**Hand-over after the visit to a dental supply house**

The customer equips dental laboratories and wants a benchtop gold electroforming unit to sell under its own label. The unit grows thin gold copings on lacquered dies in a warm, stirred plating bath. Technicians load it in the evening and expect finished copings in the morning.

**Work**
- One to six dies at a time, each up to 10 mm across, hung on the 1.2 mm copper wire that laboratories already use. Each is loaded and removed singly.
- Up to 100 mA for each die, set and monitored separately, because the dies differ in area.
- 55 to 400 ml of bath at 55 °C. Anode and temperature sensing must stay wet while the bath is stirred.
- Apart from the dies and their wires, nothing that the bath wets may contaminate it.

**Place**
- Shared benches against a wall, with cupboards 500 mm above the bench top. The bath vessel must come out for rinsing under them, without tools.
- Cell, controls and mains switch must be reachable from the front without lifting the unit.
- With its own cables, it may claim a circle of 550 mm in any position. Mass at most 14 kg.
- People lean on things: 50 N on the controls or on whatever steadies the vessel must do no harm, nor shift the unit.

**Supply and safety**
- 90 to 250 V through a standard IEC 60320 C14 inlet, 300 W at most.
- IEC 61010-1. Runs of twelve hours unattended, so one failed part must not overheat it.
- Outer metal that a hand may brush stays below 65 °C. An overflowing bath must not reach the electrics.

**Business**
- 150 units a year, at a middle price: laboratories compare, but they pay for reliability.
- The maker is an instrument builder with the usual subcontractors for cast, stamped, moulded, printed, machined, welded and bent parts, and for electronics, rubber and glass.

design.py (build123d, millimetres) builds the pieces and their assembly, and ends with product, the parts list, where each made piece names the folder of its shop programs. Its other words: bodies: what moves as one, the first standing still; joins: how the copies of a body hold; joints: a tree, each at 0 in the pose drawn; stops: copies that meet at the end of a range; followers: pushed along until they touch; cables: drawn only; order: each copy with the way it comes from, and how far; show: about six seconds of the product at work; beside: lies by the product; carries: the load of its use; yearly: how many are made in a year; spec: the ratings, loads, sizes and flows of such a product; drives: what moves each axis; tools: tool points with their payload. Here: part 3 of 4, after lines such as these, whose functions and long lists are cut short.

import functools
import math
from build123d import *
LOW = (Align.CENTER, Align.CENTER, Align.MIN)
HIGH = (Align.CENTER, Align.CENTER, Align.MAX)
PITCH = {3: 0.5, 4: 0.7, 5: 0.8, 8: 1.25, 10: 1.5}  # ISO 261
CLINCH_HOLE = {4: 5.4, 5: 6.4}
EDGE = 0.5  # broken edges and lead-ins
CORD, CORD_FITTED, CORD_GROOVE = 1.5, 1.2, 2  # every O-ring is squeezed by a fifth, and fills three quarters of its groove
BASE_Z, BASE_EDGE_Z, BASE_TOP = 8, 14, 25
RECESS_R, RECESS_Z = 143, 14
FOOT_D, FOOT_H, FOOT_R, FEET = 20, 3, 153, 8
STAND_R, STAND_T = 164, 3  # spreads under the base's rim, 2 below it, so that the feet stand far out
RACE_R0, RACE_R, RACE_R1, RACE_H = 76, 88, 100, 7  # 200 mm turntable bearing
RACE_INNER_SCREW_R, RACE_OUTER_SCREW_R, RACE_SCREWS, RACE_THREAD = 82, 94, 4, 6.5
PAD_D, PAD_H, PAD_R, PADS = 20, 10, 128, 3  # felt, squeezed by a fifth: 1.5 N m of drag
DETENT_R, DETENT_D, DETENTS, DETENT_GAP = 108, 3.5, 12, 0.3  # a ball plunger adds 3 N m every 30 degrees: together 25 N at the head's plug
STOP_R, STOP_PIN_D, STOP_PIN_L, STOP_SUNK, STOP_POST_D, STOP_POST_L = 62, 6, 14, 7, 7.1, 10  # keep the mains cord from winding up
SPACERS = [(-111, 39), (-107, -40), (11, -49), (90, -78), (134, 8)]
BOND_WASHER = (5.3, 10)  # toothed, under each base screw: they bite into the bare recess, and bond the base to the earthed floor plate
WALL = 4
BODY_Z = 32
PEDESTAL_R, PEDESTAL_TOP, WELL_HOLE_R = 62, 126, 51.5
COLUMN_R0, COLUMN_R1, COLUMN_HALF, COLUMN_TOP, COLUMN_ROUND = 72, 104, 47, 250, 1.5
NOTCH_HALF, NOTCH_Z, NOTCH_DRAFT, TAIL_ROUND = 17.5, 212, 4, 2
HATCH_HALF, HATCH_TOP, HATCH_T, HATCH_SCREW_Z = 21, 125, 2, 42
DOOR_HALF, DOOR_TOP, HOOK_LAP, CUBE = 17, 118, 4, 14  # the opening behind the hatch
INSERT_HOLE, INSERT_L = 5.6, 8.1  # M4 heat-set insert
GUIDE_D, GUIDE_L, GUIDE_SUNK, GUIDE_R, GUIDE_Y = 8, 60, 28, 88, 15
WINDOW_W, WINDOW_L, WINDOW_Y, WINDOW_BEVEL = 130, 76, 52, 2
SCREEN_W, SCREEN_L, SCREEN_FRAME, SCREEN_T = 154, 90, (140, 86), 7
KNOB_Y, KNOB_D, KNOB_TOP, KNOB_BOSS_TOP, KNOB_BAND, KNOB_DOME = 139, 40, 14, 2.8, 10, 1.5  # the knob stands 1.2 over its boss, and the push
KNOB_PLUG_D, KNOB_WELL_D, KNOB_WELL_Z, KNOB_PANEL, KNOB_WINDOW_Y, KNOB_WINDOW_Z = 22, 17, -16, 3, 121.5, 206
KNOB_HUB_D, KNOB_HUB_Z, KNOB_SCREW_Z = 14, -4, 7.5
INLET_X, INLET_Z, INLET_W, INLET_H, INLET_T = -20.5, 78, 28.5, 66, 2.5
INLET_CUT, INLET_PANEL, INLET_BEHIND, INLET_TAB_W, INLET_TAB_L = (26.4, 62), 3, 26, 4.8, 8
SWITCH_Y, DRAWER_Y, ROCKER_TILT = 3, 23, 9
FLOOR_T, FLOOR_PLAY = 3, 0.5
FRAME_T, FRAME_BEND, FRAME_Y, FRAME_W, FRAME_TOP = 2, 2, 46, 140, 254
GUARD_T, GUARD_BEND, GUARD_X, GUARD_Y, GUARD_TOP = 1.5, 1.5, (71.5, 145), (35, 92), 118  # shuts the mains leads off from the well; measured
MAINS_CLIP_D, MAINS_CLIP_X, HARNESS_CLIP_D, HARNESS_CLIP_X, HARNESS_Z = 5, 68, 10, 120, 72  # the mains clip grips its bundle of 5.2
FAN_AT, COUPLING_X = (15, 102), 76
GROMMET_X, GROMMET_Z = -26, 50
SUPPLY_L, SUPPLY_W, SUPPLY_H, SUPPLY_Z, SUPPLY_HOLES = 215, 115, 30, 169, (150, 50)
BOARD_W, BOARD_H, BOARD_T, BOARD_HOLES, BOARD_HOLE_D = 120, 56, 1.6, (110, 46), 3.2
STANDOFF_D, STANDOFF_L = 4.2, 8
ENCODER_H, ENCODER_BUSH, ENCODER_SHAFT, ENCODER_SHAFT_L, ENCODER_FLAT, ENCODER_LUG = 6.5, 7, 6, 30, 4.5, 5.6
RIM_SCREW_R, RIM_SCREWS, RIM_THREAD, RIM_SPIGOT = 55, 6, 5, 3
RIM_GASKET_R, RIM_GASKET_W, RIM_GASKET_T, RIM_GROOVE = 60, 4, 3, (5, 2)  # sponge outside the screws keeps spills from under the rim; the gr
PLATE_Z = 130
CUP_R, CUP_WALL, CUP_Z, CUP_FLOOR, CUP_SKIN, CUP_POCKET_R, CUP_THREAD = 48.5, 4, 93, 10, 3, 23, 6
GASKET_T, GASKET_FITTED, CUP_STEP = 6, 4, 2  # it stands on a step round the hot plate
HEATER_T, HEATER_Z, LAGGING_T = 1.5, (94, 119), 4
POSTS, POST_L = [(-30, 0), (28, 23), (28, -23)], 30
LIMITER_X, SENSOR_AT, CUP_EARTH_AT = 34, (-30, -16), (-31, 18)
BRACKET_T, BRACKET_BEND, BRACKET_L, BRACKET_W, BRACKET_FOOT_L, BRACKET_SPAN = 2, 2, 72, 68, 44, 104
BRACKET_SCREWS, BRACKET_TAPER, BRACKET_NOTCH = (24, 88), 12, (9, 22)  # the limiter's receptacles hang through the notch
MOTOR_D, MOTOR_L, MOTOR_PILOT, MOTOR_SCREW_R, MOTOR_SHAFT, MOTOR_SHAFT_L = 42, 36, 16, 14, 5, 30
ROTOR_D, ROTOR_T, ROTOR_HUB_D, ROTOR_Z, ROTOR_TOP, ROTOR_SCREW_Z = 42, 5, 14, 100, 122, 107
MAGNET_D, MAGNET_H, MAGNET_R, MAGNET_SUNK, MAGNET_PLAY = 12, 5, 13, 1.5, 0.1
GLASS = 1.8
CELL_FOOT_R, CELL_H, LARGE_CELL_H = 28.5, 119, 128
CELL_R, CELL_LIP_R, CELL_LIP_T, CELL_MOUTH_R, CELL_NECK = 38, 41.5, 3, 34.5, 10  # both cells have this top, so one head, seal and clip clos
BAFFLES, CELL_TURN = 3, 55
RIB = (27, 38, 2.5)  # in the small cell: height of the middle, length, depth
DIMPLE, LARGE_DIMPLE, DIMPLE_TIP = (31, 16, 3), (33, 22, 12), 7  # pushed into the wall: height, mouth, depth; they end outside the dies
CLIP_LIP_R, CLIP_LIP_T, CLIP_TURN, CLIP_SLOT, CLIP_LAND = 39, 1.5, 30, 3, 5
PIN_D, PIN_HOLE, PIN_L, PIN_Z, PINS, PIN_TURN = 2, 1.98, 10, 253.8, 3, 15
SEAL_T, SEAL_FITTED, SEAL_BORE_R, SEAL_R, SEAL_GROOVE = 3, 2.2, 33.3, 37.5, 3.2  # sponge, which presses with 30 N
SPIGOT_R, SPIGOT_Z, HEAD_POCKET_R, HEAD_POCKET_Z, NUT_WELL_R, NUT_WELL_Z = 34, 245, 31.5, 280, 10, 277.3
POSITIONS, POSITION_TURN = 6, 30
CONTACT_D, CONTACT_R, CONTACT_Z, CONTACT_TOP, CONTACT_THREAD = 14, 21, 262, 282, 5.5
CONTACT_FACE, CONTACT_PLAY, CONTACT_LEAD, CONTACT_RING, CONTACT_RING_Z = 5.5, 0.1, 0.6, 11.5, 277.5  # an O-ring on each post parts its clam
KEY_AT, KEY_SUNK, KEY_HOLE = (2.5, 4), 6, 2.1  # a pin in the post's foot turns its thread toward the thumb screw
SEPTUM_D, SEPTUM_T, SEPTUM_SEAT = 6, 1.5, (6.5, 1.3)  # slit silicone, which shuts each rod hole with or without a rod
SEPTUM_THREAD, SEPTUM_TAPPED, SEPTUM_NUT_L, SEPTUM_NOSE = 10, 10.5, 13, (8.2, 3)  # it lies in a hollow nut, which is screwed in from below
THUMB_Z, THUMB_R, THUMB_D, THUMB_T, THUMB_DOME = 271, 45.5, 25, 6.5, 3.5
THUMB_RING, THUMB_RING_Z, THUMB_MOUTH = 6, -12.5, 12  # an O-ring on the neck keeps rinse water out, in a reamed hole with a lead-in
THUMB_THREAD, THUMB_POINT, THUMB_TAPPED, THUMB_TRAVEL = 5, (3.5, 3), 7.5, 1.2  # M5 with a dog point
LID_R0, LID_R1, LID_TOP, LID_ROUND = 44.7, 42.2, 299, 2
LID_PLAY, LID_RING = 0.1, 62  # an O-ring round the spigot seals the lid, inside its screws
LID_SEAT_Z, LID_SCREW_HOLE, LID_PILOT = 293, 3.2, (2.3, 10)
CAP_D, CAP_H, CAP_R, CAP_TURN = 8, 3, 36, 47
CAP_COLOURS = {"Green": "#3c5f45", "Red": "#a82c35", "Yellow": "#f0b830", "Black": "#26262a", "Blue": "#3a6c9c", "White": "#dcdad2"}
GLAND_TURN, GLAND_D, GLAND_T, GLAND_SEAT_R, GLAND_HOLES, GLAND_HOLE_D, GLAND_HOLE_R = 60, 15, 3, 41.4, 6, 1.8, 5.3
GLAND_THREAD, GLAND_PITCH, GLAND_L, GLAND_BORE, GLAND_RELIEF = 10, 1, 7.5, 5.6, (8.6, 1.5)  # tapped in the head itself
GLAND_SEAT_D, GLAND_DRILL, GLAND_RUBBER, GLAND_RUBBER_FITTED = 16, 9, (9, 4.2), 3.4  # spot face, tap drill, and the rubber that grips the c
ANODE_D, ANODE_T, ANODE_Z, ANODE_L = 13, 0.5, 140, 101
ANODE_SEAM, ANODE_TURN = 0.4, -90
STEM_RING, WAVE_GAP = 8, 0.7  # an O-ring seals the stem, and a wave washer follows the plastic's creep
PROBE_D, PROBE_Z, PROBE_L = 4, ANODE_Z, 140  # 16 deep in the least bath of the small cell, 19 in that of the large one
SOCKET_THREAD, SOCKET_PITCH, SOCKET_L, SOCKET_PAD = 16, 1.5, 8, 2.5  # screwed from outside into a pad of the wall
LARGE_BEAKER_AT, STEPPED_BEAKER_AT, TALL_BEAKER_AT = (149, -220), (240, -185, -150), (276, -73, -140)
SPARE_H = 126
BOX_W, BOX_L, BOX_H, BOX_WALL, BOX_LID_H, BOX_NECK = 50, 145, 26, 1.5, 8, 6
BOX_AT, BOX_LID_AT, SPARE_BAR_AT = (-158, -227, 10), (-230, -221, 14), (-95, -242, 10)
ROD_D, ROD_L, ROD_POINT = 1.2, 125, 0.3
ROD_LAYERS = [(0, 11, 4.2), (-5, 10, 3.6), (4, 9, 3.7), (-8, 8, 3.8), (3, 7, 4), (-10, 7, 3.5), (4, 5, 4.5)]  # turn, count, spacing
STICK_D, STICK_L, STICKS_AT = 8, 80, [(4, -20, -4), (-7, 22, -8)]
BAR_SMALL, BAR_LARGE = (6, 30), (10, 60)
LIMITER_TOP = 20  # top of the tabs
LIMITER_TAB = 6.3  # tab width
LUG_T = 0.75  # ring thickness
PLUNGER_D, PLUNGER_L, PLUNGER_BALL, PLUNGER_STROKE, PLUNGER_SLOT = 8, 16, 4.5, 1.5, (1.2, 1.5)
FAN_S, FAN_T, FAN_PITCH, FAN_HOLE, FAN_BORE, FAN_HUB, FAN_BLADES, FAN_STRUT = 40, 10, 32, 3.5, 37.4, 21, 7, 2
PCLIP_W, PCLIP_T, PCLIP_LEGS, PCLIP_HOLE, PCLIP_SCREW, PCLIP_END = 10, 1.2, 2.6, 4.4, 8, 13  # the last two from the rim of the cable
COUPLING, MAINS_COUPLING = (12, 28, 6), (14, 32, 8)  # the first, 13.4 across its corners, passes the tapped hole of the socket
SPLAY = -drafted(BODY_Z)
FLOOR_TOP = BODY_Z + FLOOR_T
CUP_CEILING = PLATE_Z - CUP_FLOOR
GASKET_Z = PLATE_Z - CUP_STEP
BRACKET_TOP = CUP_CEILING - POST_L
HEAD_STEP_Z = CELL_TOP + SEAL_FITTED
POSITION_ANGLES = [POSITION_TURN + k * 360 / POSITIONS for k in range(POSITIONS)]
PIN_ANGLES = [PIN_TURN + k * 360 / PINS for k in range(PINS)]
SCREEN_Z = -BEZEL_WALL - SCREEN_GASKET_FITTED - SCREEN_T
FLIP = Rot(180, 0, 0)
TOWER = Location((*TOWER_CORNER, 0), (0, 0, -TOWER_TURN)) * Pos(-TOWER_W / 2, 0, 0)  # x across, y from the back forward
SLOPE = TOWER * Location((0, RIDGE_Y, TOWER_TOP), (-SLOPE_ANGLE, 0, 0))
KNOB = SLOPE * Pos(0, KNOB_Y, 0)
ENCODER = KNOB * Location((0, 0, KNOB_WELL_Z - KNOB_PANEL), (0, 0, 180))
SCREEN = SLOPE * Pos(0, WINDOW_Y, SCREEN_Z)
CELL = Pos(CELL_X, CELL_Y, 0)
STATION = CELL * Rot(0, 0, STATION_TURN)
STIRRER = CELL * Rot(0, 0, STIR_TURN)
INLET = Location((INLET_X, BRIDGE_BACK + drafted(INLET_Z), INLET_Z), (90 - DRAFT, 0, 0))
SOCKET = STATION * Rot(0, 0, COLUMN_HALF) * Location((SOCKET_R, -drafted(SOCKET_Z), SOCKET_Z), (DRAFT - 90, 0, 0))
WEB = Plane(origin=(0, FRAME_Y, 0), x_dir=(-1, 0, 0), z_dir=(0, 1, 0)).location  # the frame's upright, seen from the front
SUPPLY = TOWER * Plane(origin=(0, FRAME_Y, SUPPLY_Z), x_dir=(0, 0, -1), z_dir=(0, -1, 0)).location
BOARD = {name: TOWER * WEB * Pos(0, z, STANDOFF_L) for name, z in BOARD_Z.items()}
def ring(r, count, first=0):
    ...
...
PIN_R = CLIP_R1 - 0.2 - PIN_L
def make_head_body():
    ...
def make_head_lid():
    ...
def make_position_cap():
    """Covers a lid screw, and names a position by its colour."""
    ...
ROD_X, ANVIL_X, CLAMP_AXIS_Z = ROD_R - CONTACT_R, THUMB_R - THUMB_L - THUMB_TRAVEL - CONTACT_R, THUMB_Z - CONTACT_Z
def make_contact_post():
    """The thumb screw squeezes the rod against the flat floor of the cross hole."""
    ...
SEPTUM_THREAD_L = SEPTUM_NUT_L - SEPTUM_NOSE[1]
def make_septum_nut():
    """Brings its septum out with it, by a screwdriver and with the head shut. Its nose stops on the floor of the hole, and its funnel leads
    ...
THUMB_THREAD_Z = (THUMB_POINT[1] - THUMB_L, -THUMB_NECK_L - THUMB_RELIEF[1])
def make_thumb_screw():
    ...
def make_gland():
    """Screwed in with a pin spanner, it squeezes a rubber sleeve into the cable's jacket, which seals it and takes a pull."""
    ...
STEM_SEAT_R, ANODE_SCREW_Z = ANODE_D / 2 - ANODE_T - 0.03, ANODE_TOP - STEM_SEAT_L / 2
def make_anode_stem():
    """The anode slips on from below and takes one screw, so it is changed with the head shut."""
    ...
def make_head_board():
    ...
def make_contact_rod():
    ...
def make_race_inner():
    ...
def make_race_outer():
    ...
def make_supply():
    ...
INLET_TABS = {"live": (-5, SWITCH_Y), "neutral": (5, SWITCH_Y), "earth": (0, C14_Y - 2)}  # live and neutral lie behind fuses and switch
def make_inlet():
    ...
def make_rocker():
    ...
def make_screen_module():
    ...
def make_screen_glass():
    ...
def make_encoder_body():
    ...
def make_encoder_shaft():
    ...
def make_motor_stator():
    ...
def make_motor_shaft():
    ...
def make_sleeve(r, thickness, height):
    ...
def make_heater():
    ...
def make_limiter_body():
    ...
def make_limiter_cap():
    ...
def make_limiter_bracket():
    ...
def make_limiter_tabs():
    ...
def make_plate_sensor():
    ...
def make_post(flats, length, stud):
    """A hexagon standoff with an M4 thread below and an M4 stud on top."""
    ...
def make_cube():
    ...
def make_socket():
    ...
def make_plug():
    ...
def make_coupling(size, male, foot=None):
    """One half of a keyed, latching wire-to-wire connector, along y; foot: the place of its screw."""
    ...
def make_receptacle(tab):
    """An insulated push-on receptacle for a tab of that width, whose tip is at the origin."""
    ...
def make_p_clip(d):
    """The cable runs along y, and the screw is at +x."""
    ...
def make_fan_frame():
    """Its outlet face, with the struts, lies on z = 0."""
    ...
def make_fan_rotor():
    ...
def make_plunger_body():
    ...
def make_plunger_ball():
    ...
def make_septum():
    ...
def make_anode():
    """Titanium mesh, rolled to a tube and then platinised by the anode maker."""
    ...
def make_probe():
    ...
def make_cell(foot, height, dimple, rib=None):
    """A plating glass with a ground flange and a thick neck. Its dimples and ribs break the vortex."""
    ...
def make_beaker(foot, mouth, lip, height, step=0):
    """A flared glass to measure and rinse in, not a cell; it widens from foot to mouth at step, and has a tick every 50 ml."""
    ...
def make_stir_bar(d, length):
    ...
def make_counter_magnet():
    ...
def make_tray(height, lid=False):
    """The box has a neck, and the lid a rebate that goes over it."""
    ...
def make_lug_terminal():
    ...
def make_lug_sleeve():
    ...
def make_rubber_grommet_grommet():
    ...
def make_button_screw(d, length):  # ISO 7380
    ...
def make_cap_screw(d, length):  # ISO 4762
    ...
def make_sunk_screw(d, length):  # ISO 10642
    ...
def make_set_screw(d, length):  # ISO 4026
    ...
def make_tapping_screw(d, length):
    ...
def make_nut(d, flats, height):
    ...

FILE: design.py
def make_clinch_nut(d):
    body = {4: 7.9, 5: 8.7}[d]
    with BuildPart() as nut:
        revolve(outline([(d / 2, -0.9), (CLINCH_HOLE[d] / 2, -0.9), (CLINCH_HOLE[d] / 2, 0), (body / 2, 0), (body / 2, 2), (d / 2, 2)]), Axis.Z)
    return nut.part


def make_insert():
    with BuildPart() as insert:  # its knurl, 6.3 across, melts into the wall
        Cylinder(INSERT_HOLE / 2, INSERT_L, align=HIGH)
        Hole(2)
    return insert.part


def make_pin(d, length, lead):
    with BuildPart() as pin:
        Cylinder(d / 2, length, align=LOW)
        chamfer(pin.edges().filter_by(GeomType.CIRCLE), lead)
    return pin.part


def make_grooved_pin():  # ISO 8745
    with BuildPart() as pin:
        add(make_pin(PIN_D, PIN_L, 0.2))
        with Locations(*[(*p, 1) for p in ring(PIN_D / 2 - 0.2, 3)]):
            Cylinder(0.27, PIN_L / 2, align=LOW)  # the ridges that its grooves throw up
    return pin.part


def make_foot():
    with BuildPart() as foot:
        Cone(0.42 * FOOT_D, FOOT_D / 2, FOOT_H, align=HIGH)
    return foot.part


def make_o_ring(bore):
    with BuildPart() as o_ring:
        Torus((bore + CORD) / 2, CORD / 2)
    return o_ring.part


# ---- Places in the assembly


def on_bench(x, y, turn=0, z=0):
    return Location((x, y, z), (0, 0, turn))


RACE_Z = FOOT_H + STAND_T
MOTOR_Z = BRACKET_TOP - BRACKET_T
ROCKER = INLET * Pos(0, SWITCH_Y, INLET_T)
LIMITER = STATION * Pos(LIMITER_X, 0, CUP_CEILING) * FLIP * Rot(0, 0, 90)
SENSOR = STATION * Pos(*SENSOR_AT, CUP_CEILING) * FLIP
GLAND = CELL * radial(GLAND_TURN, GLAND_SEAT_R, THUMB_Z)
THUMBS = [CELL * radial(a, THUMB_R, THUMB_Z) for a in POSITION_ANGLES]
CAP_PLACES = [CELL * Pos(*p, LID_TOP - CAP_H) for p in CAPS]
WASHER_T, NUT_H = 0.8, 3.2
CUP_EARTH = STATION * Pos(*CUP_EARTH_AT, CUP_CEILING) * FLIP
EARTH_TIERS = [EARTH, up(EARTH, WASHER_T + LUG_T + NUT_H), WELL_EARTH]  # the lead from the inlet has the lower nut to itself
*LUGS, CUP_LUG = (up(tier, WASHER_T) * Rot(0, 0, turn) for tier, turn in zip([*EARTH_TIERS, CUP_EARTH], (-17, 200, 76, -46)))
INLET_RECEPTACLES = [INLET * Pos(*p, -INLET_BEHIND - INLET_TAB_L) * FLIP for p in INLET_TABS.values()]
LIMITER_RECEPTACLES = [LIMITER * Pos(x, 0, LIMITER_TOP) for x in (-6, 6)]
HEAD_COUPLING = STATION * Pos(COUPLING_X, 0, FLOOR_TOP)
PLUNGER = Pos(DETENT_R, 0, RACE_Z + DETENT_GAP) * FLIP
BALL_SUNK = PLUNGER_STROKE - DETENT_GAP - (PLUNGER_BALL - math.sqrt(PLUNGER_BALL**2 - DETENT_D**2)) / 2  # how far the rim of a hole pushes the ball in
FAN_OUTLET = up(FAN, FAN_T) * FLIP * Rot(0, 0, -90)
ANODE_SCREW = CELL * radial(ANODE_TURN + 180, ANODE_D / 2, ANODE_SCREW_Z)
HATCH_SCREW = STATION * radial(0, COLUMN_R1 + SPLAY, HATCH_SCREW_Z)
HEAP = [on_bench(*BOX_AT) * on_bench(0, 0, turn, BOX_WALL + (layer + 0.5) * ROD_D) * Pos((k - (count - 1) / 2) * spacing, 0, 0) for layer, (turn, count, spacing) in enumerate(ROD_LAYERS) for k in range(count)]
STICK_Z = BOX_WALL + len(ROD_LAYERS) * ROD_D + STICK_D / 2
STICKS = [on_bench(*BOX_AT) * on_bench(*place, STICK_Z) for place in STICKS_AT]

if __name__ == "__main__":
    m3x6, m3x8, m3x16, m4x6, m4x8, m4x10 = (make_button_screw(*size) for size in ((3, 6), (3, 8), (3, 16), (4, 6), (4, 8), (4, 10)))
    foot, pad, spacer, sunk_screw, base_screw = make_foot(), make_pin(PAD_D, PAD_H, EDGE), make_spacer(), make_sunk_screw(4, 12), make_cap_screw(5, 25)
    clinch_m4, clinch_m5, insert, block, screen_screw = make_clinch_nut(4), make_clinch_nut(5), make_insert(), make_skirt_block(), make_tapping_screw(2.9, 9.5)
    standoff, nut_m3, nut_m4, nut_m8 = make_sleeve(1.5, STANDOFF_D / 2 - 1.5, STANDOFF_L), make_nut(3, 5.5, 2.4), make_nut(4, 7, NUT_H), make_nut(8, 13, 4)
    heater_post, earth_stud, earth_washer, septum = make_post(8, POST_L, CUP_THREAD - EDGE), make_pin(4, 16, 0.1), make_sleeve(2.15, 1.85, WASHER_T), make_septum()
    inlet_receptacle, limiter_receptacle = make_receptacle(INLET_TAB_W), make_receptacle(LIMITER_TAB)
    magnet, guide_pin, grooved_pin = make_pin(MAGNET_D, MAGNET_H, 0.2), make_pin(GUIDE_D, GUIDE_L, 0.8), make_grooved_pin()
    contact_post, thumb_screw, cap, lid_screw = make_contact_post(), make_thumb_screw(), make_position_cap(), make_tapping_screw(2.9, 16)
    lug, lug_sleeve, rod, stick = make_lug_terminal(), make_lug_sleeve(), make_contact_rod(), make_counter_magnet()
    bond_washer = make_sleeve(BOND_WASHER[0] / 2, (BOND_WASHER[1] - BOND_WASHER[0]) / 2, WASHER_T)
    septum_nut, post_ring, thumb_ring = make_septum_nut(), make_o_ring(CONTACT_RING), make_o_ring(THUMB_RING)
    assembly = Compound(children=[
        Pos(0, 0, FOOT_H) * make_stand_plate(),  # Stand plate-1
        *[Pos(*p, FOOT_H) * foot for p in ring(FOOT_R, FEET, 45)],  # Foot
        Pos(*STOP_POST_AT, FOOT_H) * make_sleeve(2.5, STOP_POST_D / 2 - 2.5, STOP_POST_L),  # Stop post-1
        Pos(0, 0, RACE_Z) * make_race_inner(),  # Turntable inner ring-1
        Pos(0, 0, RECESS_Z - RACE_H) * make_race_outer(),  # Turntable outer ring-1
        *[Pos(*p, FOOT_H) * FLIP * m4x8 for p in RACE_INNER_SCREWS],  # Stand screw
        *[Pos(*p, RECESS_Z - RACE_H) * FLIP * sunk_screw for p in RACE_OUTER_SCREWS],  # Turntable screw
        Location() * make_base(),  # Base-1
        Pos(STOP_R, 0, RECESS_Z + STOP_SUNK - STOP_PIN_L) * make_pin(STOP_PIN_D, STOP_PIN_L, 0.6),  # Stop pin-1
        PLUNGER * make_plunger_body(),  # Plunger body-1
        up(PLUNGER, -BALL_SUNK) * make_plunger_ball(),  # Plunger ball-1
        *[Pos(*p, RECESS_Z - PAD_H) * pad for p in ring(PAD_R, PADS, 60)],  # Drag pad
        *[Pos(*p, BASE_TOP) * spacer for p in SPACERS],  # Spacer
        *[Pos(*p, RECESS_Z - WASHER_T) * bond_washer for p in SPACERS],  # Bond washer
        *[Pos(*p, RECESS_Z - WASHER_T) * FLIP * base_screw for p in SPACERS],  # Base screw
        Pos(0, 0, BODY_Z) * make_floor_plate(),  # Floor plate-1
        *[Pos(*p, FLOOR_TOP) * clinch_m5 for p in SPACERS],  # Floor nut
        *[up(place, -FLOOR_T) * earth_stud for place in (EARTH, WELL_EARTH)],  # Earth stud
        *[up(tier, WASHER_T + LUG_T) * nut_m4 for tier in EARTH_TIERS],  # Earth nut
        *[place * lug for place in LUGS],  # Earth lug
        *[place * lug_sleeve for place in LUGS],  # Earth lug sleeve
        *[tier * earth_washer for tier in (*EARTH_TIERS, CUP_EARTH)],  # Earth washer
        FAN_OUTLET * make_fan_frame(),  # Fan frame-1
        FAN_OUTLET * make_fan_rotor(),  # Fan rotor-1
        *[Pos(*p, BODY_Z) * FLIP * m3x16 for p in FAN_SCREWS],  # Fan screw
        *[Pos(*p, FLOOR_TOP + FAN_T) * nut_m3 for p in FAN_SCREWS],  # Fan nut
        TOWER * make_mains_guard(),  # Mains guard-1
        *[TOWER * Pos(*p, FLOOR_TOP + GUARD_T) * clinch_m4 for p in GUARD_SCREWS],  # Guard nut
        MAINS_CLIP * make_p_clip(MAINS_CLIP_D),  # Mains clip-1
        HARNESS_CLIP * make_p_clip(HARNESS_CLIP_D),  # Harness clip-1

        *[up(place, PCLIP_LEGS) * m4x8 for place in (MAINS_CLIP_SCREW, HARNESS_CLIP_SCREW)],  # Clip screw
        *[up(place, -sheet) * FLIP * clinch_m4 for place, sheet in ((MAINS_CLIP_SCREW, FLOOR_T), (HARNESS_CLIP_SCREW, GUARD_T))],  # Clip nut
        HEAD_COUPLING * make_coupling(COUPLING, False),  # Coupling socket-1
        HEAD_COUPLING * make_coupling(COUPLING, True),  # Coupling plug-1
        MAINS_SOCKET * make_coupling(MAINS_COUPLING, False, MAINS_FOOT),  # Mains socket-1
        MAINS_SOCKET * make_coupling(MAINS_COUPLING, True),  # Mains plug-1
        up(MAINS_SOCKET_SCREW, PCLIP_LEGS) * m4x8,  # Mains socket screw-1
        up(MAINS_SOCKET_SCREW, -FLOOR_T) * FLIP * clinch_m4,  # Mains socket nut-1
        TOWER * WEB * make_frame(),  # Frame-1
        *[TOWER * Pos(*p, FLOOR_TOP + FRAME_T) * clinch_m4 for p in FRAME_SCREWS],  # Frame nut
        *[TOWER * WEB * Pos(*p, 0) * standoff for p in STANDOFFS],  # Standoff
        TOWER * WEB * Pos(-GROMMET_X, GROMMET_Z, FRAME_T) * make_rubber_grommet_grommet(),  # Grommet-1
        SUPPLY * make_supply(),  # Power supply-1
        *[TOWER * WEB * Pos(*p, FRAME_T) * m4x6 for p in SUPPLY_SCREWS],  # Supply screw
        BOARD["power"] * make_power_board(),  # Power board-1
        BOARD["current"] * make_current_board(),  # Current board-1
        BOARD["processor"] * make_processor_board(),  # Processor board-1
        *[TOWER * WEB * Pos(*p, STANDOFF_L + BOARD_T) * m3x6 for p in STANDOFFS],  # Board screw
        *[Pos(*p, BODY_Z) * FLIP * m4x8 for p in CHASSIS_SCREWS],  # Chassis screw
        STATION * make_motor_bracket(),  # Motor bracket-1
        *[STATION * Pos(*p, FLOOR_TOP + BRACKET_T) * clinch_m4 for p in corners(*BRACKET_SCREWS)],  # Bracket nut
        up(STATION, MOTOR_Z) * make_motor_stator(),  # Stirrer motor-1
        up(STIRRER, MOTOR_Z) * make_motor_shaft(),  # Stirrer motor shaft-1
        *[STATION * Pos(*p, BRACKET_TOP) * m3x6 for p in MOTOR_SCREWS],  # Motor screw
        STIRRER * make_magnet_rotor(),  # Magnet rotor-1
        STIRRER * radial(90, MOTOR_SHAFT / 2 + 4.5, ROTOR_SCREW_Z) * make_set_screw(3, 5),  # Rotor set screw-1
        *[STIRRER * Pos(*p, ROTOR_TOP - MAGNET_SUNK) * magnet for p in MAGNETS],  # Magnet
        STATION * make_heater_cup(),  # Heater cup-1
        STATION * make_heater(),  # Heater jacket-1
        up(STATION, HEATER_Z[0]) * make_sleeve(CUP_R + HEATER_T, LAGGING_T, HEATER_Z[1] - HEATER_Z[0]),  # Insulation-1
        LIMITER * make_limiter_body(),  # Limiter body-1
        LIMITER * make_limiter_cap(),  # Limiter cap-1
        LIMITER * make_limiter_bracket(),  # Limiter bracket-1
        LIMITER * make_limiter_tabs(),  # Limiter tabs-1
        *[STATION * Pos(*p, CUP_CEILING - 0.7) * FLIP * m3x6 for p in LIMITER_SCREWS],  # Limiter screw
        *[place * limiter_receptacle for place in LIMITER_RECEPTACLES],  # Limiter receptacle
        CUP_LUG * lug,  # Cup lug-1
        up(CUP_EARTH, WASHER_T + LUG_T) * m4x6,  # Cup earth screw-1
        SENSOR * make_plate_sensor(),  # Plate sensor-1
        *[STATION * Pos(*p, BRACKET_TOP) * heater_post for p in POSTS],  # Heater post
        *[STATION * Pos(*p, MOTOR_Z) * FLIP * m4x10 for p in POSTS],  # Post screw
        up(STATION, GASKET_Z - (GASKET_T - GASKET_FITTED) / 2) * make_well_gasket(),  # Well gasket-1
        Location() * make_housing(),  # Housing-1
        *[place * block for place in BLOCKS],  # Skirt block
        *[Pos(*p, FLOOR_TOP) * FLIP * insert for p in HOUSING_SCREWS],  # Housing insert
        *[Pos(*p, BODY_Z) * FLIP * m4x10 for p in HOUSING_SCREWS],  # Housing screw
        STATION * make_well_rim(),  # Well rim-1
        up(STATION, PEDESTAL_TOP + RIM_GROOVE[1] - RIM_GASKET_T) * make_rim_gasket(),  # Rim gasket-1
        *[STATION * Pos(*p, PEDESTAL_TOP - WALL) * FLIP * m3x8 for p in RIM_SCREW_PLACES],  # Rim screw
        *[STATION * Pos(*p, NOTCH_Z - GUIDE_SUNK) * guide_pin for p in GUIDES],  # Guide pin
        STATION * make_hatch(),  # Hatch-1
        HATCH_CUBE * make_cube(),  # Hatch cube-1
        up(HATCH_SCREW, -EDGE) * m4x8,  # Hatch screw-1
        TOWER * make_front_strip(),  # Front strip-1
        INLET * make_inlet(),  # Mains inlet-1
        ROCKER * Rot(ROCKER_TILT, 0, 0) * make_rocker(),  # Mains rocker-1
        *[place * inlet_receptacle for place in INLET_RECEPTACLES],  # Inlet receptacle
        SOCKET * make_socket(),  # Head socket-1
        SOCKET * make_plug(),  # Head plug-1
        SCREEN * make_screen_module(),  # Screen module-1
        up(SCREEN, SCREEN_T) * make_screen_glass(),  # Screen glass-1
        *[SLOPE * Pos(*p, SCREEN_Z) * FLIP * screen_screw for p in SCREEN_SCREWS],  # Screen screw
        up(SCREEN, SCREEN_T) * make_screen_gasket(),  # Screen gasket-1
        SLOPE * make_bezel(),  # Bezel-1
        ENCODER * make_encoder_body(),  # Encoder-1
        ENCODER * make_encoder_shaft(),  # Encoder shaft-1
        up(ENCODER, KNOB_PANEL) * make_nut(ENCODER_BUSH, 10, 2),  # Encoder nut-1
        up(ENCODER, -ENCODER_H - BOARD_T) * make_encoder_board(),  # Encoder board-1
        KNOB * make_knob_boss(),  # Knob boss-1
        KNOB * make_menu_knob(),  # Menu knob-1
        KNOB * radial(-90, ENCODER_FLAT - ENCODER_SHAFT / 2 + 8, KNOB_SCREW_Z) * make_set_screw(3, 8),  # Knob set screw-1
        STATION * make_holder(),  # Holder-1
        up(CELL, PLATE_Z) * Rot(0, 0, CELL_TURN) * make_cell(CELL_FOOT_R, CELL_H, DIMPLE, RIB),  # Cell beaker-1
        up(STIRRER, PLATE_Z + GLASS + BAR_SMALL[0] / 2) * make_stir_bar(*BAR_SMALL),  # Stir bar-1
        CELL * make_closing_clip(),  # Closing clip-1
        up(CELL, HEAD_STEP_Z - SEAL_T) * make_head_seal(),  # Head seal-1
        CELL * make_head_body(),  # Head body-1
        *[CELL * radial(a, PIN_R, PIN_Z) * grooved_pin for a in PIN_ANGLES],  # Bayonet pin
        *[CELL * Pos(*p, SEPTUM_Z - SEPTUM_SEAT[1]) * septum for p in RODS],  # Septum
        *[CELL * Pos(*p, SPIGOT_Z) * septum_nut for p in RODS],  # Septum nut
        *[CELL * place * contact_post for place in CONTACT_PLACES],  # Contact post
        *[CELL * Pos(*p, CONTACT_Z + KEY_SUNK) * FLIP * grooved_pin for p in KEYS],  # Post pin
        *[CELL * Pos(*p, CONTACT_RING_Z) * post_ring for p in CONTACTS],  # Post ring
        *[place * thumb_screw for place in THUMBS],  # Thumb screw
        *[up(place, THUMB_RING_Z) * thumb_ring for place in THUMBS],  # Thumb ring
        CELL * make_anode_stem(),  # Anode stem-1
        up(CELL, SPIGOT_Z + CORD_GROOVE / 2) * make_o_ring(STEM_RING),  # Stem ring-1
        up(CELL, ANODE_Z) * Rot(0, 0, ANODE_TURN) * make_anode(),  # Anode-1
        ANODE_SCREW * make_button_screw(3, 4),  # Anode screw-1
        up(CELL, PROBE_Z) * make_probe(),  # Bath probe-1
        up(CELL, NUT_WELL_Z) * make_sleeve(4.2, 3.8, 0.5),  # Wave washer-1
        *[up(CELL, z) * nut_m8 for z in (NUT_WELL_Z + WAVE_GAP, CONTACT_TOP + BOARD_T)],  # Anode nut
        up(CELL, CONTACT_TOP) * make_head_board(),  # Head board-1
        *[CELL * Pos(*p, CONTACT_TOP + BOARD_T) * m3x6 for p in CONTACTS],  # Contact screw
        up(GLAND, -GLAND_L - GLAND_RUBBER_FITTED) * make_sleeve(GLAND_BORE / 2, (GLAND_RUBBER[0] - GLAND_BORE) / 2, GLAND_RUBBER[1]),  # Gland rubber-1
        GLAND * make_gland(),  # Gland-1
        up(CELL, LID_RING_Z + CORD_GROOVE / 2) * make_o_ring(LID_RING),  # Lid ring-1
        CELL * make_head_lid(),  # Head lid-1
        *[CELL * Pos(*p, LID_SEAT_Z) * lid_screw for p in CAPS],  # Lid screw
        CAP_PLACES[0] * cap,  # Green cap-1
        CAP_PLACES[1] * cap,  # Red cap-1
        CAP_PLACES[2] * cap,  # Yellow cap-1
        CAP_PLACES[3] * cap,  # Black cap-1
        CAP_PLACES[4] * cap,  # Blue cap-1
        CAP_PLACES[5] * cap,  # White cap-1
        on_bench(*LARGE_BEAKER_AT) * make_cell(CELL_R, LARGE_CELL_H, LARGE_DIMPLE),  # Large beaker-1
        on_bench(*STEPPED_BEAKER_AT) * make_beaker(28, 33.5, 38, SPARE_H, step=63),  # Stepped beaker-1
        on_bench(*TALL_BEAKER_AT) * make_beaker(33.5, 33.5, 38, SPARE_H),  # Tall beaker-1
        on_bench(*BOX_AT) * make_tray(BOX_H),  # Rod box-1
        on_bench(*BOX_LID_AT) * make_tray(BOX_LID_H, lid=True),  # Rod box lid-1
        *[place * rod for place in HEAP],  # Contact rod
        on_bench(*BOX_LID_AT) * on_bench(16, -8, -5, BOX_WALL + ROD_D / 2) * rod,  # Contact rod
        *[place * stick for place in STICKS],  # Counter magnet
        on_bench(*SPARE_BAR_AT, BAR_LARGE[0] / 2) * Rot(0, 0, 90) * make_stir_bar(*BAR_LARGE),  # Large stir bar-1
    ])


def made(folder, material, finish, **more):
    return {"folder": folder, "material": material, "finish": finish, **more}


def bought(name, material, finish, grams, **more):
    return {"bought": name, "material": material, "finish": finish, "grams": grams, **more}


def thread(male, d, start, end, pitch=None):
    return {"male": male, "d": d, "pitch": pitch or PITCH[d], "from": list(start), "to": list(end)}


def tapped(d, places, z0, z1):
    return [thread(False, d, (*p, z0), (*p, z1)) for p in places]


def copies(name, count):
    return [f"{name}-{k + 1}" for k in range(count)]


def way(place, x=0, y=0, z=1):
    return [round(b - a, 6) for a, b in zip(at(place), at(place, x, y, z))]


CREAM, SILVER, NATURAL = "#e6e1d3 paint", "#b9bbc0 paint", "#e2ddc8 plastic"
SHEET, ALUMINIUM, STAINLESS = "galvanised steel DX51D", "aluminium 6061-T6", "stainless steel 303"
RUSTLESS = {"material": "stainless steel 304", "finish": "stainless steel"}  # A2; the screws of turntable, motor and rotor are set with thread locker
TURNTABLE = "aluminium turntable ball bearing 200 x 152 x 8, 60 kg"
MAINS_INLET = "IEC appliance inlet with two-pole switch and two fuses T 3.15 A, C14, 10 A, snap-in, 3 mm"
DISPLAY = "graphic LCD module 5.7 inch, 240 x 128 dots, blue, LED backlight, 5 V 1 W"
MENU_ENCODER = "rotary encoder 11 mm, 20 detents, 20 pulses, shaft 30, push switch"
MOTOR = "brushless DC motor 42 mm with Hall sensors, built-in driver and two ball bearings, 24 V 4 W, 20 mNm"
THERMOSTAT = "bimetal disc thermostat, 130 C, opens when hot, 10 A"
RING_TERMINAL = "crimp ring terminal M4, red, 0.5-1.5 mm2"
SOCKET_NAME = "circular connector M14, 12 pins, panel socket, front mount, M16 x 1.5, with its lead, 60 V, 3 A"
BALL_PLUNGER = "ball plunger M8 x 16, slot, steel, with thread-locking patch, 15 to 30 N"
AXIAL_FAN = "axial fan 40 x 40 x 10, 24 V, 11 m3/h"

PIECES = {
    "Stand plate": made("stand_plate", SHEET, "zinc steel"),
    "Base": made("base", ALUMINIUM, "#18181a paint", threads=tapped(4, RACE_OUTER_SCREWS, RECESS_Z, RECESS_Z + RACE_THREAD) + tapped(PLUNGER_D, [(DETENT_R, 0)], BASE_TOP, RECESS_Z)),
    "Spacer": made("spacer", ALUMINIUM, "black anodised aluminium"),
    "Floor plate": made("floor_plate", SHEET, "zinc steel"),
    "Frame": made("frame", SHEET, "zinc steel"),
    "Motor bracket": made("motor_bracket", SHEET, "zinc steel"),
    "Mains guard": made("mains_guard", SHEET, "zinc steel"),
    "Housing": made("housing", "ABS V0", CREAM),
    "Skirt block": made("skirt_block", "ABS V0", NATURAL),
    "Hatch": made("hatch", "ABS V0", CREAM),
    "Holder": made("holder", "PA12", CREAM),
    "Knob boss": made("knob_boss", "PA12", CREAM),
    "Bezel": made("bezel", "PA12", SILVER),
    "Front strip": made("front_strip", "PA12", SILVER),
    "Screen gasket": made("screen_gasket", "foam", "black foam"),
    "Menu knob": made("menu_knob", ALUMINIUM, "aluminium"),
    "Power board": made("power_board", "FR4", "green"),
    "Current board": made("current_board", "FR4", "green"),
    "Processor board": made("processor_board", "FR4", "green"),
    "Encoder board": made("encoder_board", "FR4", "green"),
    "Head board": made("head_board", "FR4", "green"),
    "Well rim": made("well_rim", STAINLESS, "stainless steel"),
    "Well gasket": made("well_gasket", "foam", "grey foam"),  # closed-cell silicone sponge for 200 C
    "Rim gasket": made("rim_gasket", "foam", "grey foam"),  # closed-cell silicone sponge
    "Heater cup": made("heater_cup", ALUMINIUM, "#77716c anodised aluminium"),
    "Magnet rotor": made("magnet_rotor", "free-cutting steel 11SMnPb30", "zinc steel"),
    "Closing clip": made("closing_clip", "stainless steel 316", "stainless steel"),
    "Head seal": made("head_seal", "foam", "grey foam"),  # closed-cell silicone sponge
    "Head body": made("head_body", "PP", NATURAL, threads=[thread(False, GLAND_THREAD, *[at(radial(GLAND_TURN, GLAND_SEAT_R, THUMB_Z), z=z) for z in (0, -GLAND_L)], GLAND_PITCH),
                                                           *tapped(SEPTUM_THREAD, RODS, SPIGOT_Z, SPIGOT_Z + SEPTUM_TAPPED)]),
    "Septum nut": made("septum_nut", "PP", NATURAL, threads=[thread(True, SEPTUM_THREAD, (0, 0, SEPTUM_THREAD_L), (0, 0, 0))]),
    "Head lid": made("head_lid", "PP", NATURAL),
    **{f"{colour} cap": made("position_cap", "PP", f"{shade} plastic") for colour, shade in CAP_COLOURS.items()},
    "Contact post": made("contact_post", "stainless steel 316", "stainless steel", threads=[thread(False, THUMB_THREAD, (CONTACT_FACE, 0, CLAMP_AXIS_Z), (CONTACT_FACE - THUMB_TAPPED, 0, CLAMP_AXIS_Z))]),
    "Thumb screw": made("thumb_screw", STAINLESS, "stainless steel", threads=[thread(True, THUMB_THREAD, *[(0, 0, z) for z in THUMB_THREAD_Z])]),
    "Gland": made("gland", STAINLESS, "stainless steel", threads=[thread(True, GLAND_THREAD, (0, 0, -GLAND_L), (0, 0, -GLAND_RELIEF[1]), GLAND_PITCH)]),
    "Anode stem": made("anode_stem", "titanium grade 2", "titanium"),
    "Contact rod": made("contact_rod", "copper", "copper"),
    "Foot": {"bought": f"FOOT {FOOT_D}x{FOOT_H}"},
    "Drag pad": bought(f"self-adhesive felt pad {PAD_D} x {PAD_H}", "felt", "grey felt", 0.6),
    "Turntable inner ring": bought(TURNTABLE, "aluminium", "aluminium", 150, threads=tapped(4, RACE_INNER_SCREWS, 0, RACE_H)),
    "Turntable outer ring": bought(TURNTABLE, "aluminium", "aluminium", 160),
    "Power supply": bought("enclosed power supply 24 V 200 W, 8.4 A, for 88 to 264 V, 215 x 115 x 30", "aluminium", "aluminium", 720, threads=tapped(4, corners(*SUPPLY_HOLES), 0, 5)),
    "Mains inlet": bought(MAINS_INLET, "pa6", "black plastic", 42),
    "Mains rocker": bought(MAINS_INLET, "pa6", "black plastic", 2),
    "Screen module": bought(DISPLAY, "zinc steel", "blackened steel", 190),
    "Screen glass": bought(DISPLAY, "glass", "#142a62 plastic", 55),
    "Encoder": bought(MENU_ENCODER, "zinc steel", "zinc steel", 4.5, threads=[thread(True, ENCODER_BUSH, (0, 0, 0.5), (0, 0, 7), 0.75)]),
    "Encoder shaft": bought(MENU_ENCODER, "aluminium", "aluminium", 1.7),
    "Encoder nut": bought("thin panel nut M7x0.75, hexagon 10, 2 thick, brass", "brass", "nickel", 0.8, threads=[thread(False, ENCODER_BUSH, (0, 0, 0), (0, 0, 2), 0.75)]),
    "Stirrer motor": bought(MOTOR, "steel", "zinc steel", 135, threads=tapped(3, MOTOR_SCREWS, 0, -6)),
    "Stirrer motor shaft": bought(MOTOR, "stainless steel 420", "steel", 9),
    "Magnet": bought(f"samarium-cobalt disc magnet {MAGNET_D} x {MAGNET_H}, 250 C", "steel", "nickel", 4.7),
    "Heater jacket": bought("silicone band heater 24 V 150 W with thermal fuse, 100 x 25", "silicone", "#b5532f rubber", 22),
    "Insulation": bought("glass fibre insulating sleeve 103 x 4 x 25", "glass fibre felt", "white fibre", 6),
    "Limiter body": bought(THERMOSTAT, "phenolic", "black plastic", 2.4),
    "Limiter cap": bought(THERMOSTAT, "aluminium", "aluminium", 0.8),
    "Limiter bracket": bought(THERMOSTAT, "zinc steel", "zinc steel", 1.5),
    "Limiter tabs": bought(THERMOSTAT, "tinned brass", "tin", 1.4),
    "Plate sensor": bought("PT1000 screw-in temperature sensor M4", "stainless steel 304", "stainless steel", 3, threads=[thread(True, 4, (0, 0, 0), (0, 0, 1 - CUP_THREAD))]),
    "Bath probe": bought("PT1000 temperature probe 4 x 140 in a closed titanium sheath", "titanium", "#4a3530 metal", 5),
    "Anode": bought("platinised titanium mesh anode, tube 13 x 101, 2.5 um of platinum", "titanium", "#8f8680 metal", 6),
    "Anode screw": {"bought": "ISO7380 M3x4", "material": "titanium grade 2", "finish": "titanium"},
    "Septum": bought("pre-slit silicone septum 6 x 1.5", "silicone", "white rubber", 0.05),
    "Heater post": bought("male-female hexagon standoff M4 x 30, PEEK", "PEEK", "#b8a583 plastic", 2,
                          threads=[thread(False, 4, (0, 0, 0), (0, 0, 10)), thread(True, 4, (0, 0, POST_L), (0, 0, POST_L + CUP_THREAD - EDGE))]),
    "Housing insert": bought("brass heat-set insert M4 x 8.1, for a hole of 5.6", "brass", "brass", 1, threads=[thread(False, 4, (0, 0, 0), (0, 0, -INSERT_L))]),
    "Plunger body": bought(BALL_PLUNGER, "mild steel", "blackened steel", 4.79, threads=[thread(True, PLUNGER_D, (0, 0, -PLUNGER_L), (0, 0, 0))]),
    "Plunger ball": bought(BALL_PLUNGER, "hardened steel", "hardened steel", 0.37),
    "Fan frame": bought(AXIAL_FAN, "pbt, glass-filled", "black plastic", 9.9),
    "Fan rotor": bought(AXIAL_FAN, "pbt, glass-filled, on a steel ring magnet", "dark grey plastic", 6.8),
    "Mains clip": bought("nylon P-clip 5 mm, 10 wide, M4, black", "pa6", "black plastic", 0.6, flexible=True),
    "Harness clip": bought("nylon P-clip 10 mm, 10 wide, M4, black", "pa6", "black plastic", 0.85, flexible=True),
    "Inlet receptacle": bought("fully insulated push-on receptacle 4.8 x 0.8, spring clip with latch", "pa66", "red plastic", 0.8),
    "Limiter receptacle": bought("push-on receptacle 6.3 x 0.8, nickel-plated spring clip in a silicone boot, 200 C", "nickel-plated steel", "white rubber", 1.2),
    "Coupling socket": bought("wire-to-wire connector socket, 2 x 5 poles, 2 mm pitch, 3 A, with self-adhesive foot", "pa66", "black plastic", 1.2),
    "Coupling plug": bought("wire-to-wire connector plug, 2 x 5 poles, 2 mm pitch, 3 A, keyed, with latch", "pa66", "black plastic", 1.2),
    "Mains socket": bought("wire-to-wire connector socket, 3 poles, 4.2 mm pitch, 250 V 9 A, V0, with screw foot", "pa66", "white plastic", 2.2),
    "Mains plug": bought("wire-to-wire connector plug, 3 poles, 4.2 mm pitch, 250 V 9 A, V0, keyed, with latch and leading earth", "pa66", "white plastic", 2),
    "Hatch cube": bought("mounting cube 14 mm with crossed M4 threads, steel", "zinc steel", "zinc steel", 19,
                         threads=[thread(False, 4, (0, 0, -CUBE / 2), (0, 0, CUBE / 2)), thread(False, 4, (CUBE / 2, 0, 0), (-CUBE / 2, 0, 0))]),
    "Head socket": bought(SOCKET_NAME, "zinc", "nickel", 20, threads=[thread(True, SOCKET_THREAD, (0, 0, -SOCKET_L), (0, 0, 0), SOCKET_PITCH), thread(True, 14, (0, 0, 3.5), (0, 0, 9), 0.75)]),
    "Head plug": bought("circular cable plug M14, 12 pins, straight, 60 V, 3 A", "pa66", "black plastic", 18, threads=[thread(False, 14, (0, 0, 3.6), (0, 0, 9), 0.75)]),
    **dict.fromkeys(("Bayonet pin", "Post pin"), bought(f"grooved pin ISO 8745 {PIN_D} x {PIN_L}, stainless A4", "stainless steel 316", "stainless steel", 0.25)),
    "Gland rubber": bought("cable gland sealing insert 9 x 5.6 x 4.2, EPDM", "rubber EPDM", "black rubber", 0.2),
    "Earth washer": bought("serrated lock washer DIN 6798 A, M4", "zinc steel", "zinc steel", 0.2),
    "Bond washer": bought("serrated lock washer DIN 6798 A, M5", "zinc steel", "zinc steel", 0.3),
    "Earth lug": bought(RING_TERMINAL, "copper, tinned", "tin", 0.56),
    "Earth lug sleeve": bought(RING_TERMINAL, "pvc", "red plastic", 0.08),
    "Cup lug": bought("crimp ring terminal M4, bare, 0.5-1.5 mm2", "copper, tinned", "tin", 0.56),
    "Grommet": bought("rubber grommet for a 12 mm hole, 12 x 8, 2 mm panel", "rubber", "black rubber", 0.91, flexible=True),
    "Cell beaker": bought("stepped borosilicate glass beaker 200 ml with ground flange", "glass", "clear", 120),
    "Large beaker": bought("borosilicate glass beaker 500 ml with ground flange", "glass", "clear", 155),
    "Stepped beaker": bought("stepped borosilicate glass beaker 300 ml", "glass", "clear", 110),
    "Tall beaker": bought("borosilicate glass beaker 400 ml, tall form", "glass", "clear", 120),
    "Stir bar": bought("PTFE-coated magnetic stir bar 6 x 30", "PTFE", "white plastic", 3),
    "Large stir bar": bought("PTFE-coated magnetic stir bar 10 x 60", "PTFE", "white plastic", 16),
    "Counter magnet": bought("PTFE-coated magnet stick 8 x 80", "PTFE", "white plastic", 12),
    "Rod box": bought("clear polystyrene box 145 x 50 x 26", "PS", "clear", 26),
    "Rod box lid": bought("clear polystyrene box lid 145 x 50 x 8", "PS", "clear", 15),
    **{name: {"bought": size, **(RUSTLESS if size.startswith(("ISO", "TAPPING", "DIN")) else {})} for size, names in {
        "ISO7380 M3x6": ["Board screw", "Motor screw", "Limiter screw", "Contact screw"],
        "ISO7380 M3x8": ["Rim screw"],
        "ISO7380 M3x16": ["Fan screw"],
        "ISO7380 M4x6": ["Supply screw", "Cup earth screw"],
        "ISO7380 M4x8": ["Stand screw", "Chassis screw", "Hatch screw", "Clip screw", "Mains socket screw"],
        "ISO7380 M4x10": ["Post screw", "Housing screw"],
        "ISO10642 M4x12": ["Turntable screw"],
        "ISO4762 M5x25": ["Base screw"],
        "ISO4026 M3x5": ["Rotor set screw"],
        "ISO4026 M3x8": ["Knob set screw"],
        "TAPPING 2.9x9.5": ["Screen screw"],
        "TAPPING 2.9x16": ["Lid screw"],
        "ISO4032 M3": ["Fan nut"],
        "ISO4032 M4": ["Earth nut"],
        "ISO4035 M8": ["Anode nut"],
        "DIN137 M8": ["Wave washer"],
        "STUD M4x16": ["Earth stud"],
        "CLINCH M4": ["Frame nut", "Bracket nut", "Guard nut", "Clip nut", "Mains socket nut"],
        "CLINCH M5": ["Floor nut"],
        "STANDOFF M3x8": ["Standoff"],
        f"STANDOFF M5x{STOP_POST_L}": ["Stop post"],
        f"ISO2338 {STOP_PIN_D}x{STOP_PIN_L}": ["Stop pin"],
        f"ISO2338 {GUIDE_D}x{GUIDE_L}": ["Guide pin"],
    }.items() for name in names},
    **{name: {"bought": f"ORING {bore}x{CORD}", "material": "rubber EPDM"} for name, bore in (
        ("Stem ring", STEM_RING), ("Post ring", CONTACT_RING), ("Thumb ring", THUMB_RING), ("Lid ring", LID_RING))},
}

UP, DOWN = [0, 0, 1], [0, 0, -1]
FORWARD, BACKWARD, OUT_OF_SLOPE, INTO_SLOPE = way(TOWER, 0, 1, 0), way(TOWER, 0, -1, 0), way(SLOPE), way(SLOPE, z=-1)
HEAP_RODS = copies("Contact rod", len(HEAP))
CAP_COPIES = [f"{colour} cap-1" for colour in CAP_COLOURS]
THUMB_COPIES, CONTACT_COPIES = copies("Thumb screw", POSITIONS), copies("Contact post", POSITIONS)
CHASSIS_COPIES = copies("Chassis screw", len(CHASSIS_SCREWS))
BENCH = ["Large beaker-1", "Stepped beaker-1", "Tall beaker-1", "Rod box-1", "Rod box lid-1", "Large stir bar-1"]
BOXED = [*copies("Contact rod", len(HEAP) + 1), *copies("Counter magnet", 2)]
LYING = dict(zip(HEAP_RODS + BOXED[-2:], HEAP + STICKS))
LAYERS = [[rod for rod in HEAP_RODS if round((at(LYING[rod])[2] - BOX_WALL) / ROD_D - 0.5) == layer] for layer in range(len(ROD_LAYERS))]


def put(names, side=UP, travel=30):
    return {"put": [names] if isinstance(names, str) else names, "from": side, "travel": travel}


def along(names, *moves):
    return {"put": [names] if isinstance(names, str) else names, "path": [[length * c for c in side] for side, length in moves]}


def group(name, *steps):
    return {"group": name, "steps": list(steps)}


def crosses(upper, lower):
    """Whether one rod or stick of the heap lies across the other."""
    place = LYING[lower].inverse() * LYING[upper]
    half = (ROD_L if upper in HEAP_RODS else STICK_L) / 2 - 1
    (x0, y0, _), (x1, y1, _) = at(place, y=-half), at(place, y=half)
    return x0 * x1 < 0 and abs(y0 + (y1 - y0) * x0 / (x0 - x1)) < ROD_L / 2

UPRIGHT = [
    put("Frame-1"), put(copies("Frame nut", len(FRAME_SCREWS))), put(copies("Standoff", len(STANDOFFS)), BACKWARD), put("Grommet-1", FORWARD),
    put("Power supply-1", BACKWARD), put(copies("Supply screw", 4), FORWARD),
    put(["Power board-1", "Current board-1", "Processor board-1"], FORWARD), put(copies("Board screw", len(STANDOFFS)), FORWARD),
]
HOT_PLATE = [
    put("Heater cup-1"), put("Heater jacket-1", DOWN, 40), put("Insulation-1", DOWN, 40), put([f"Limiter {name}-1" for name in ("body", "cap", "bracket", "tabs")], DOWN, 40), put(copies("Limiter screw", 2), DOWN, 40),
    *[put(name, DOWN, 40) for name in ("Earth washer-4", "Cup lug-1", "Cup earth screw-1", "Plate sensor-1")], put(copies("Heater post", len(POSTS)), DOWN, 40), put("Well gasket-1"),
]
SHELL = [
    put("Housing-1"), put("Knob boss-1", OUT_OF_SLOPE), put(copies("Guide pin", 2), UP, 70),  # the holder spaces the pins while their glue sets
    put("@rim", UP, 130), put(copies("Rim screw", RIM_SCREWS), DOWN, 100), put("Front strip-1", FORWARD), put("@inlet", way(INLET), 55),  # its plug goes first through the cut-out
    put("Head socket-1", way(SOCKET)),  # its plug and lead go first through the tapped hole, and hang down the column to the hatch
    along("@encoder", (INTO_SLOPE, 36), (way(SLOPE, 0, -1, 0), KNOB_Y - WINDOW_Y - 10), (OUT_OF_SLOPE, 80)),  # in sight, through the opening under the screen
    put("Encoder nut-1", OUT_OF_SLOPE, 40), put("Menu knob-1", OUT_OF_SLOPE, 40), put("Knob set screw-1", way(SLOPE, 0, -1, 0), 20),
    put(copies("Skirt block", len(BLOCKS)), DOWN), put(copies("Housing insert", len(BLOCKS)), DOWN),
]
NUMBERS = range(1, POSITIONS + 1)
HEAD = [
    put("Head body-1"), *[put(f"@post {k}") for k in NUMBERS], *[put(f"Bayonet pin-{k + 1}", way(radial(a, 0, 0))) for k, a in enumerate(PIN_ANGLES)], put("Head seal-1", DOWN),
    put("Stem ring-1", DOWN), put("@stem", DOWN, 60), put("Wave washer-1"), put("Anode nut-1"), put("Gland rubber-1", way(GLAND)), put("Gland-1", way(GLAND)),
    put("Head board-1"), put(copies("Contact screw", POSITIONS)), put("Anode nut-2"), put("Lid ring-1"), put("Head lid-1"), put(copies("Lid screw", POSITIONS)), put(CAP_COPIES),
    *[put(f"@thumb {k}", way(place)) for k, place in zip(NUMBERS, THUMBS)], put("Anode-1", DOWN, 110), put("Anode screw-1", way(ANODE_SCREW)),
    put(copies("Septum", POSITIONS), DOWN, 120), put(copies("Septum nut", POSITIONS), DOWN, 120),  # last, since they are changed first
]
ORDER = [
    group("upright", *UPRIGHT),
    group("guard", put("Mains guard-1"), put(copies("Guard nut", 2)), put("Clip nut-2", BACKWARD)),
    group("rotor", put("Magnet rotor-1"), put(copies("Magnet", 2))),
    group("hot plate", *HOT_PLATE),
    group("well", put("Motor bracket-1"), put(copies("Bracket nut", 4), UP, 70), put(["Stirrer motor-1", "Stirrer motor shaft-1"], DOWN, 90), put(copies("Motor screw", 3)),
          put("@rotor"), put("Rotor set screw-1", way(STIRRER, 0, 1, 0)), put("@hot plate", UP, 40), put(copies("Post screw", len(POSTS)), DOWN, 60), put(copies("Limiter receptacle", 2), DOWN, 80)),
    group("encoder", put("Encoder board-1"), put(["Encoder-1", "Encoder shaft-1"], OUT_OF_SLOPE)),
    group("rim", put("Well rim-1"), put("Rim gasket-1", DOWN)),
    group("inlet", put(["Mains inlet-1", "Mains rocker-1"]), put(copies("Inlet receptacle", len(INLET_TABS)), way(INLET, z=-1))),  # wired, pulled and tested on the bench
    group("shell", *SHELL),
    group("screen", put("Bezel-1"), *[put(names, INTO_SLOPE) for names in ("Screen gasket-1", ["Screen module-1", "Screen glass-1"], copies("Screen screw", 4))]),
    group("base", put("Base-1"), put("Stop pin-1", DOWN), put(["Plunger body-1", "Plunger ball-1"])),
    group("stand", put("Stand plate-1"), put("Stop post-1", DOWN)),
    group("stem", put("Anode stem-1"), put("Bath probe-1", UP, 140)),
    *[group(f"post {k}", put(f"Contact post-{k}"), put(f"Post pin-{k}", DOWN), put(f"Post ring-{k}")) for k in NUMBERS],
    *[group(f"thumb {k}", put(f"Thumb screw-{k}"), put(f"Thumb ring-{k}", way(place, z=-1))) for k, place in zip(NUMBERS, THUMBS)],
    group("head", *HEAD),
    group("cell", put("Cell beaker-1"), put("Stir bar-1", UP, 130), put("@head", UP, 115),
          {**put("Closing clip-1", DOWN, 135), "turn": {"at": list(at(CELL)), "axis": UP, "angle": -CLIP_TURN}}),
    put("Floor plate-1"), put(copies("Floor nut", len(SPACERS))), put(["Clip nut-1", "Mains socket nut-1", *copies("Earth stud", 2)], DOWN),
    *[put(names) for k in (1, 2, 3) for names in (f"Earth washer-{k}", [f"Earth lug-{k}", f"Earth lug sleeve-{k}"], f"Earth nut-{k}")],
    put("Mains clip-1"), put("Clip screw-1"), put("Mains socket-1"), put("Mains socket screw-1"),
    put(["Fan frame-1", "Fan rotor-1"]), put(copies("Fan screw", 4), DOWN), put(copies("Fan nut", 4)),
    put("@upright"), put("@guard"), put("@well"), put("Hatch cube-1"), put(CHASSIS_COPIES, DOWN),
    put("Harness clip-1", FORWARD), put("Clip screw-2", FORWARD), put("Coupling socket-1"),
    # The chassis is now wired and clipped. The shell halts 70 above its seat while the inlet's one keyed plug is latched, in sight, under its edge; service is the same way back.
    put("Mains plug-1", way(MAINS_SOCKET, 0, 1, 0), 9),
    put("@shell", UP, 260), put(copies("Housing screw", len(HOUSING_SCREWS)), DOWN),
    put("@screen", OUT_OF_SLOPE),  # encoder lead and ribbon are first plugged through the opening under the screen
    along("Coupling plug-1", (way(STATION, 0, 1, 0), 8), (UP, CUBE + 2), (way(HATCH_SCREW), 50)),  # through the hatch
    along("Hatch-1", (DOWN, HOOK_LAP + 1), (way(HATCH_SCREW), 30)), put("Hatch screw-1", way(HATCH_SCREW)),
    put(copies("Spacer", len(SPACERS)), DOWN), put("@base", DOWN), put(copies("Bond washer", len(SPACERS)), DOWN), put(copies("Base screw", len(SPACERS)), DOWN, 40),
    put(copies("Drag pad", PADS), DOWN), put(["Turntable outer ring-1", "Turntable inner ring-1"], DOWN), put(copies("Turntable screw", RACE_SCREWS), DOWN),
    put("@stand", DOWN), put(copies("Stand screw", RACE_SCREWS), DOWN), put(copies("Foot", FEET), DOWN),
    put("Holder-1", UP, 50), put("@cell", UP, 130), put("Head plug-1", way(SOCKET)),
    put(BENCH), *[put(layer) for layer in LAYERS], put(BOXED[len(HEAP) :]),
]

BODIES = {
    "stand": ["Stand plate-1", "Stop post-1", "Turntable inner ring-1", *copies("Foot", FEET), *copies("Stand screw", RACE_SCREWS), *BENCH, *BOXED],
    "ball": ["Plunger ball-1"],
    "stirrer": ["Stirrer motor shaft-1", "Magnet rotor-1", "Rotor set screw-1", *copies("Magnet", 2)],
    "knob": ["Encoder shaft-1", "Menu knob-1", "Knob set screw-1"],
    "rocker": ["Mains rocker-1"],
    "holder": ["Holder-1"],
    "cell": ["Cell beaker-1"],
    "stir bar": ["Stir bar-1"],
    "clip": ["Closing clip-1"],
    **{f"thumb screw {k}": [f"Thumb screw-{k}", f"Thumb ring-{k}"] for k in NUMBERS},
    "head": ["Head body-1", "Head lid-1", "Head seal-1", "Head board-1", "Anode-1", "Anode screw-1", "Anode stem-1", "Stem ring-1", "Wave washer-1", "Bath probe-1", "Gland-1", "Gland rubber-1",
             "Lid ring-1", *CAP_COPIES, *copies("Bayonet pin", PINS), *copies("Anode nut", 2),
             *[f"{piece}-{k}" for piece in ("Contact post", "Post pin", "Post ring", "Septum", "Septum nut", "Contact screw", "Lid screw") for k in NUMBERS]],
}
EVERY_COPY = [name for step in ORDER for inner in step.get("steps", [step]) for name in inner["put"] if name[0] != "@"]
BODIES["unit"] = [name for name in EVERY_COPY if not any(name in members for members in BODIES.values())]

JOINS = [
    *[[name, host, "press"] for piece, count, host in (
        ("Floor nut", len(SPACERS), "Floor plate-1"), ("Earth stud", 2, "Floor plate-1"), ("Clip nut", 1, "Floor plate-1"), ("Frame nut", len(FRAME_SCREWS), "Frame-1"),
        ("Standoff", len(STANDOFFS), "Frame-1"), ("Bracket nut", 4, "Motor bracket-1"), ("Guard nut", 2, "Mains guard-1"), ("Stop post", 1, "Stand plate-1"), ("Stop pin", 1, "Base-1"),
        ("Mains socket nut", 1, "Floor plate-1"), ("Bayonet pin", PINS, "Head body-1"),
    ) for name in copies(piece, count)],  # nuts, studs and standoffs are clinched
    ["Clip nut-2", "Mains guard-1", "press"],
    *[[f"Post pin-{k}", f"Contact post-{k}", "press"] for k in NUMBERS],
    *[[f"Housing insert-{k + 1}", f"Skirt block-{k + 1}", "press"] for k in range(len(BLOCKS))],  # melted in
    ["Insulation-1", "Heater jacket-1", "press"],  # a knitted sleeve, stretched on
    *[[name, "Head lid-1", "press"] for name in CAP_COPIES],
    *[[name, "Stand plate-1", "glue"] for name in copies("Foot", FEET)],
    *[[name, "Base-1", "glue"] for name in copies("Drag pad", PADS)],
    *[[name, "Magnet rotor-1", "glue"] for name in copies("Magnet", 2)],  # one with north up, one with south
    *[[name, "Housing-1", "glue"] for name in copies("Guide pin", 2)],
    *[[name, "Housing-1", "glue"] for name in copies("Skirt block", len(BLOCKS))],  # solvent cement
    ["Coupling socket-1", "Floor plate-1", "glue"],
    ["Heater jacket-1", "Heater cup-1", "glue"],
    ["Well gasket-1", "Heater cup-1", "glue"],
    ["Rim gasket-1", "Well rim-1", "glue"],
    ["Front strip-1", "Housing-1", "glue"],
    ["Knob boss-1", "Housing-1", "glue"],
    ["Screen gasket-1", "Screen module-1", "glue"],
    ["Bath probe-1", "Anode stem-1", "glue"],  # potted
    *[[name, "Mains inlet-1", "clamp"] for name in copies("Inlet receptacle", len(INLET_TABS))],
    *[[name, "Limiter tabs-1", "clamp"] for name in copies("Limiter receptacle", 2)],
    ["Encoder-1", "Encoder board-1", "solder"],
    ["Bezel-1", "Housing-1", "snap"],
    ["Mains inlet-1", "Housing-1", "snap"],
    ["Coupling plug-1", "Coupling socket-1", "snap"],
    ["Mains plug-1", "Mains socket-1", "snap"],
    ["Grommet-1", "Frame-1", "snap"],
    ["Head seal-1", "Head body-1", "snap"],
    *[[rod, "Rod box-1", "rests"] for rod in LAYERS[0]],
    *[[rod, below, "rests"] for under, layer in zip(LAYERS, [*LAYERS[1:], BOXED[-2:]]) for rod in layer for below in under if crosses(rod, below)],
    [BOXED[len(HEAP)], "Rod box lid-1", "rests"],
]

THUMB_SHUT = -round(360 * THUMB_TRAVEL / PITCH[THUMB_THREAD])  # with no rod; it meets one at -45 degrees
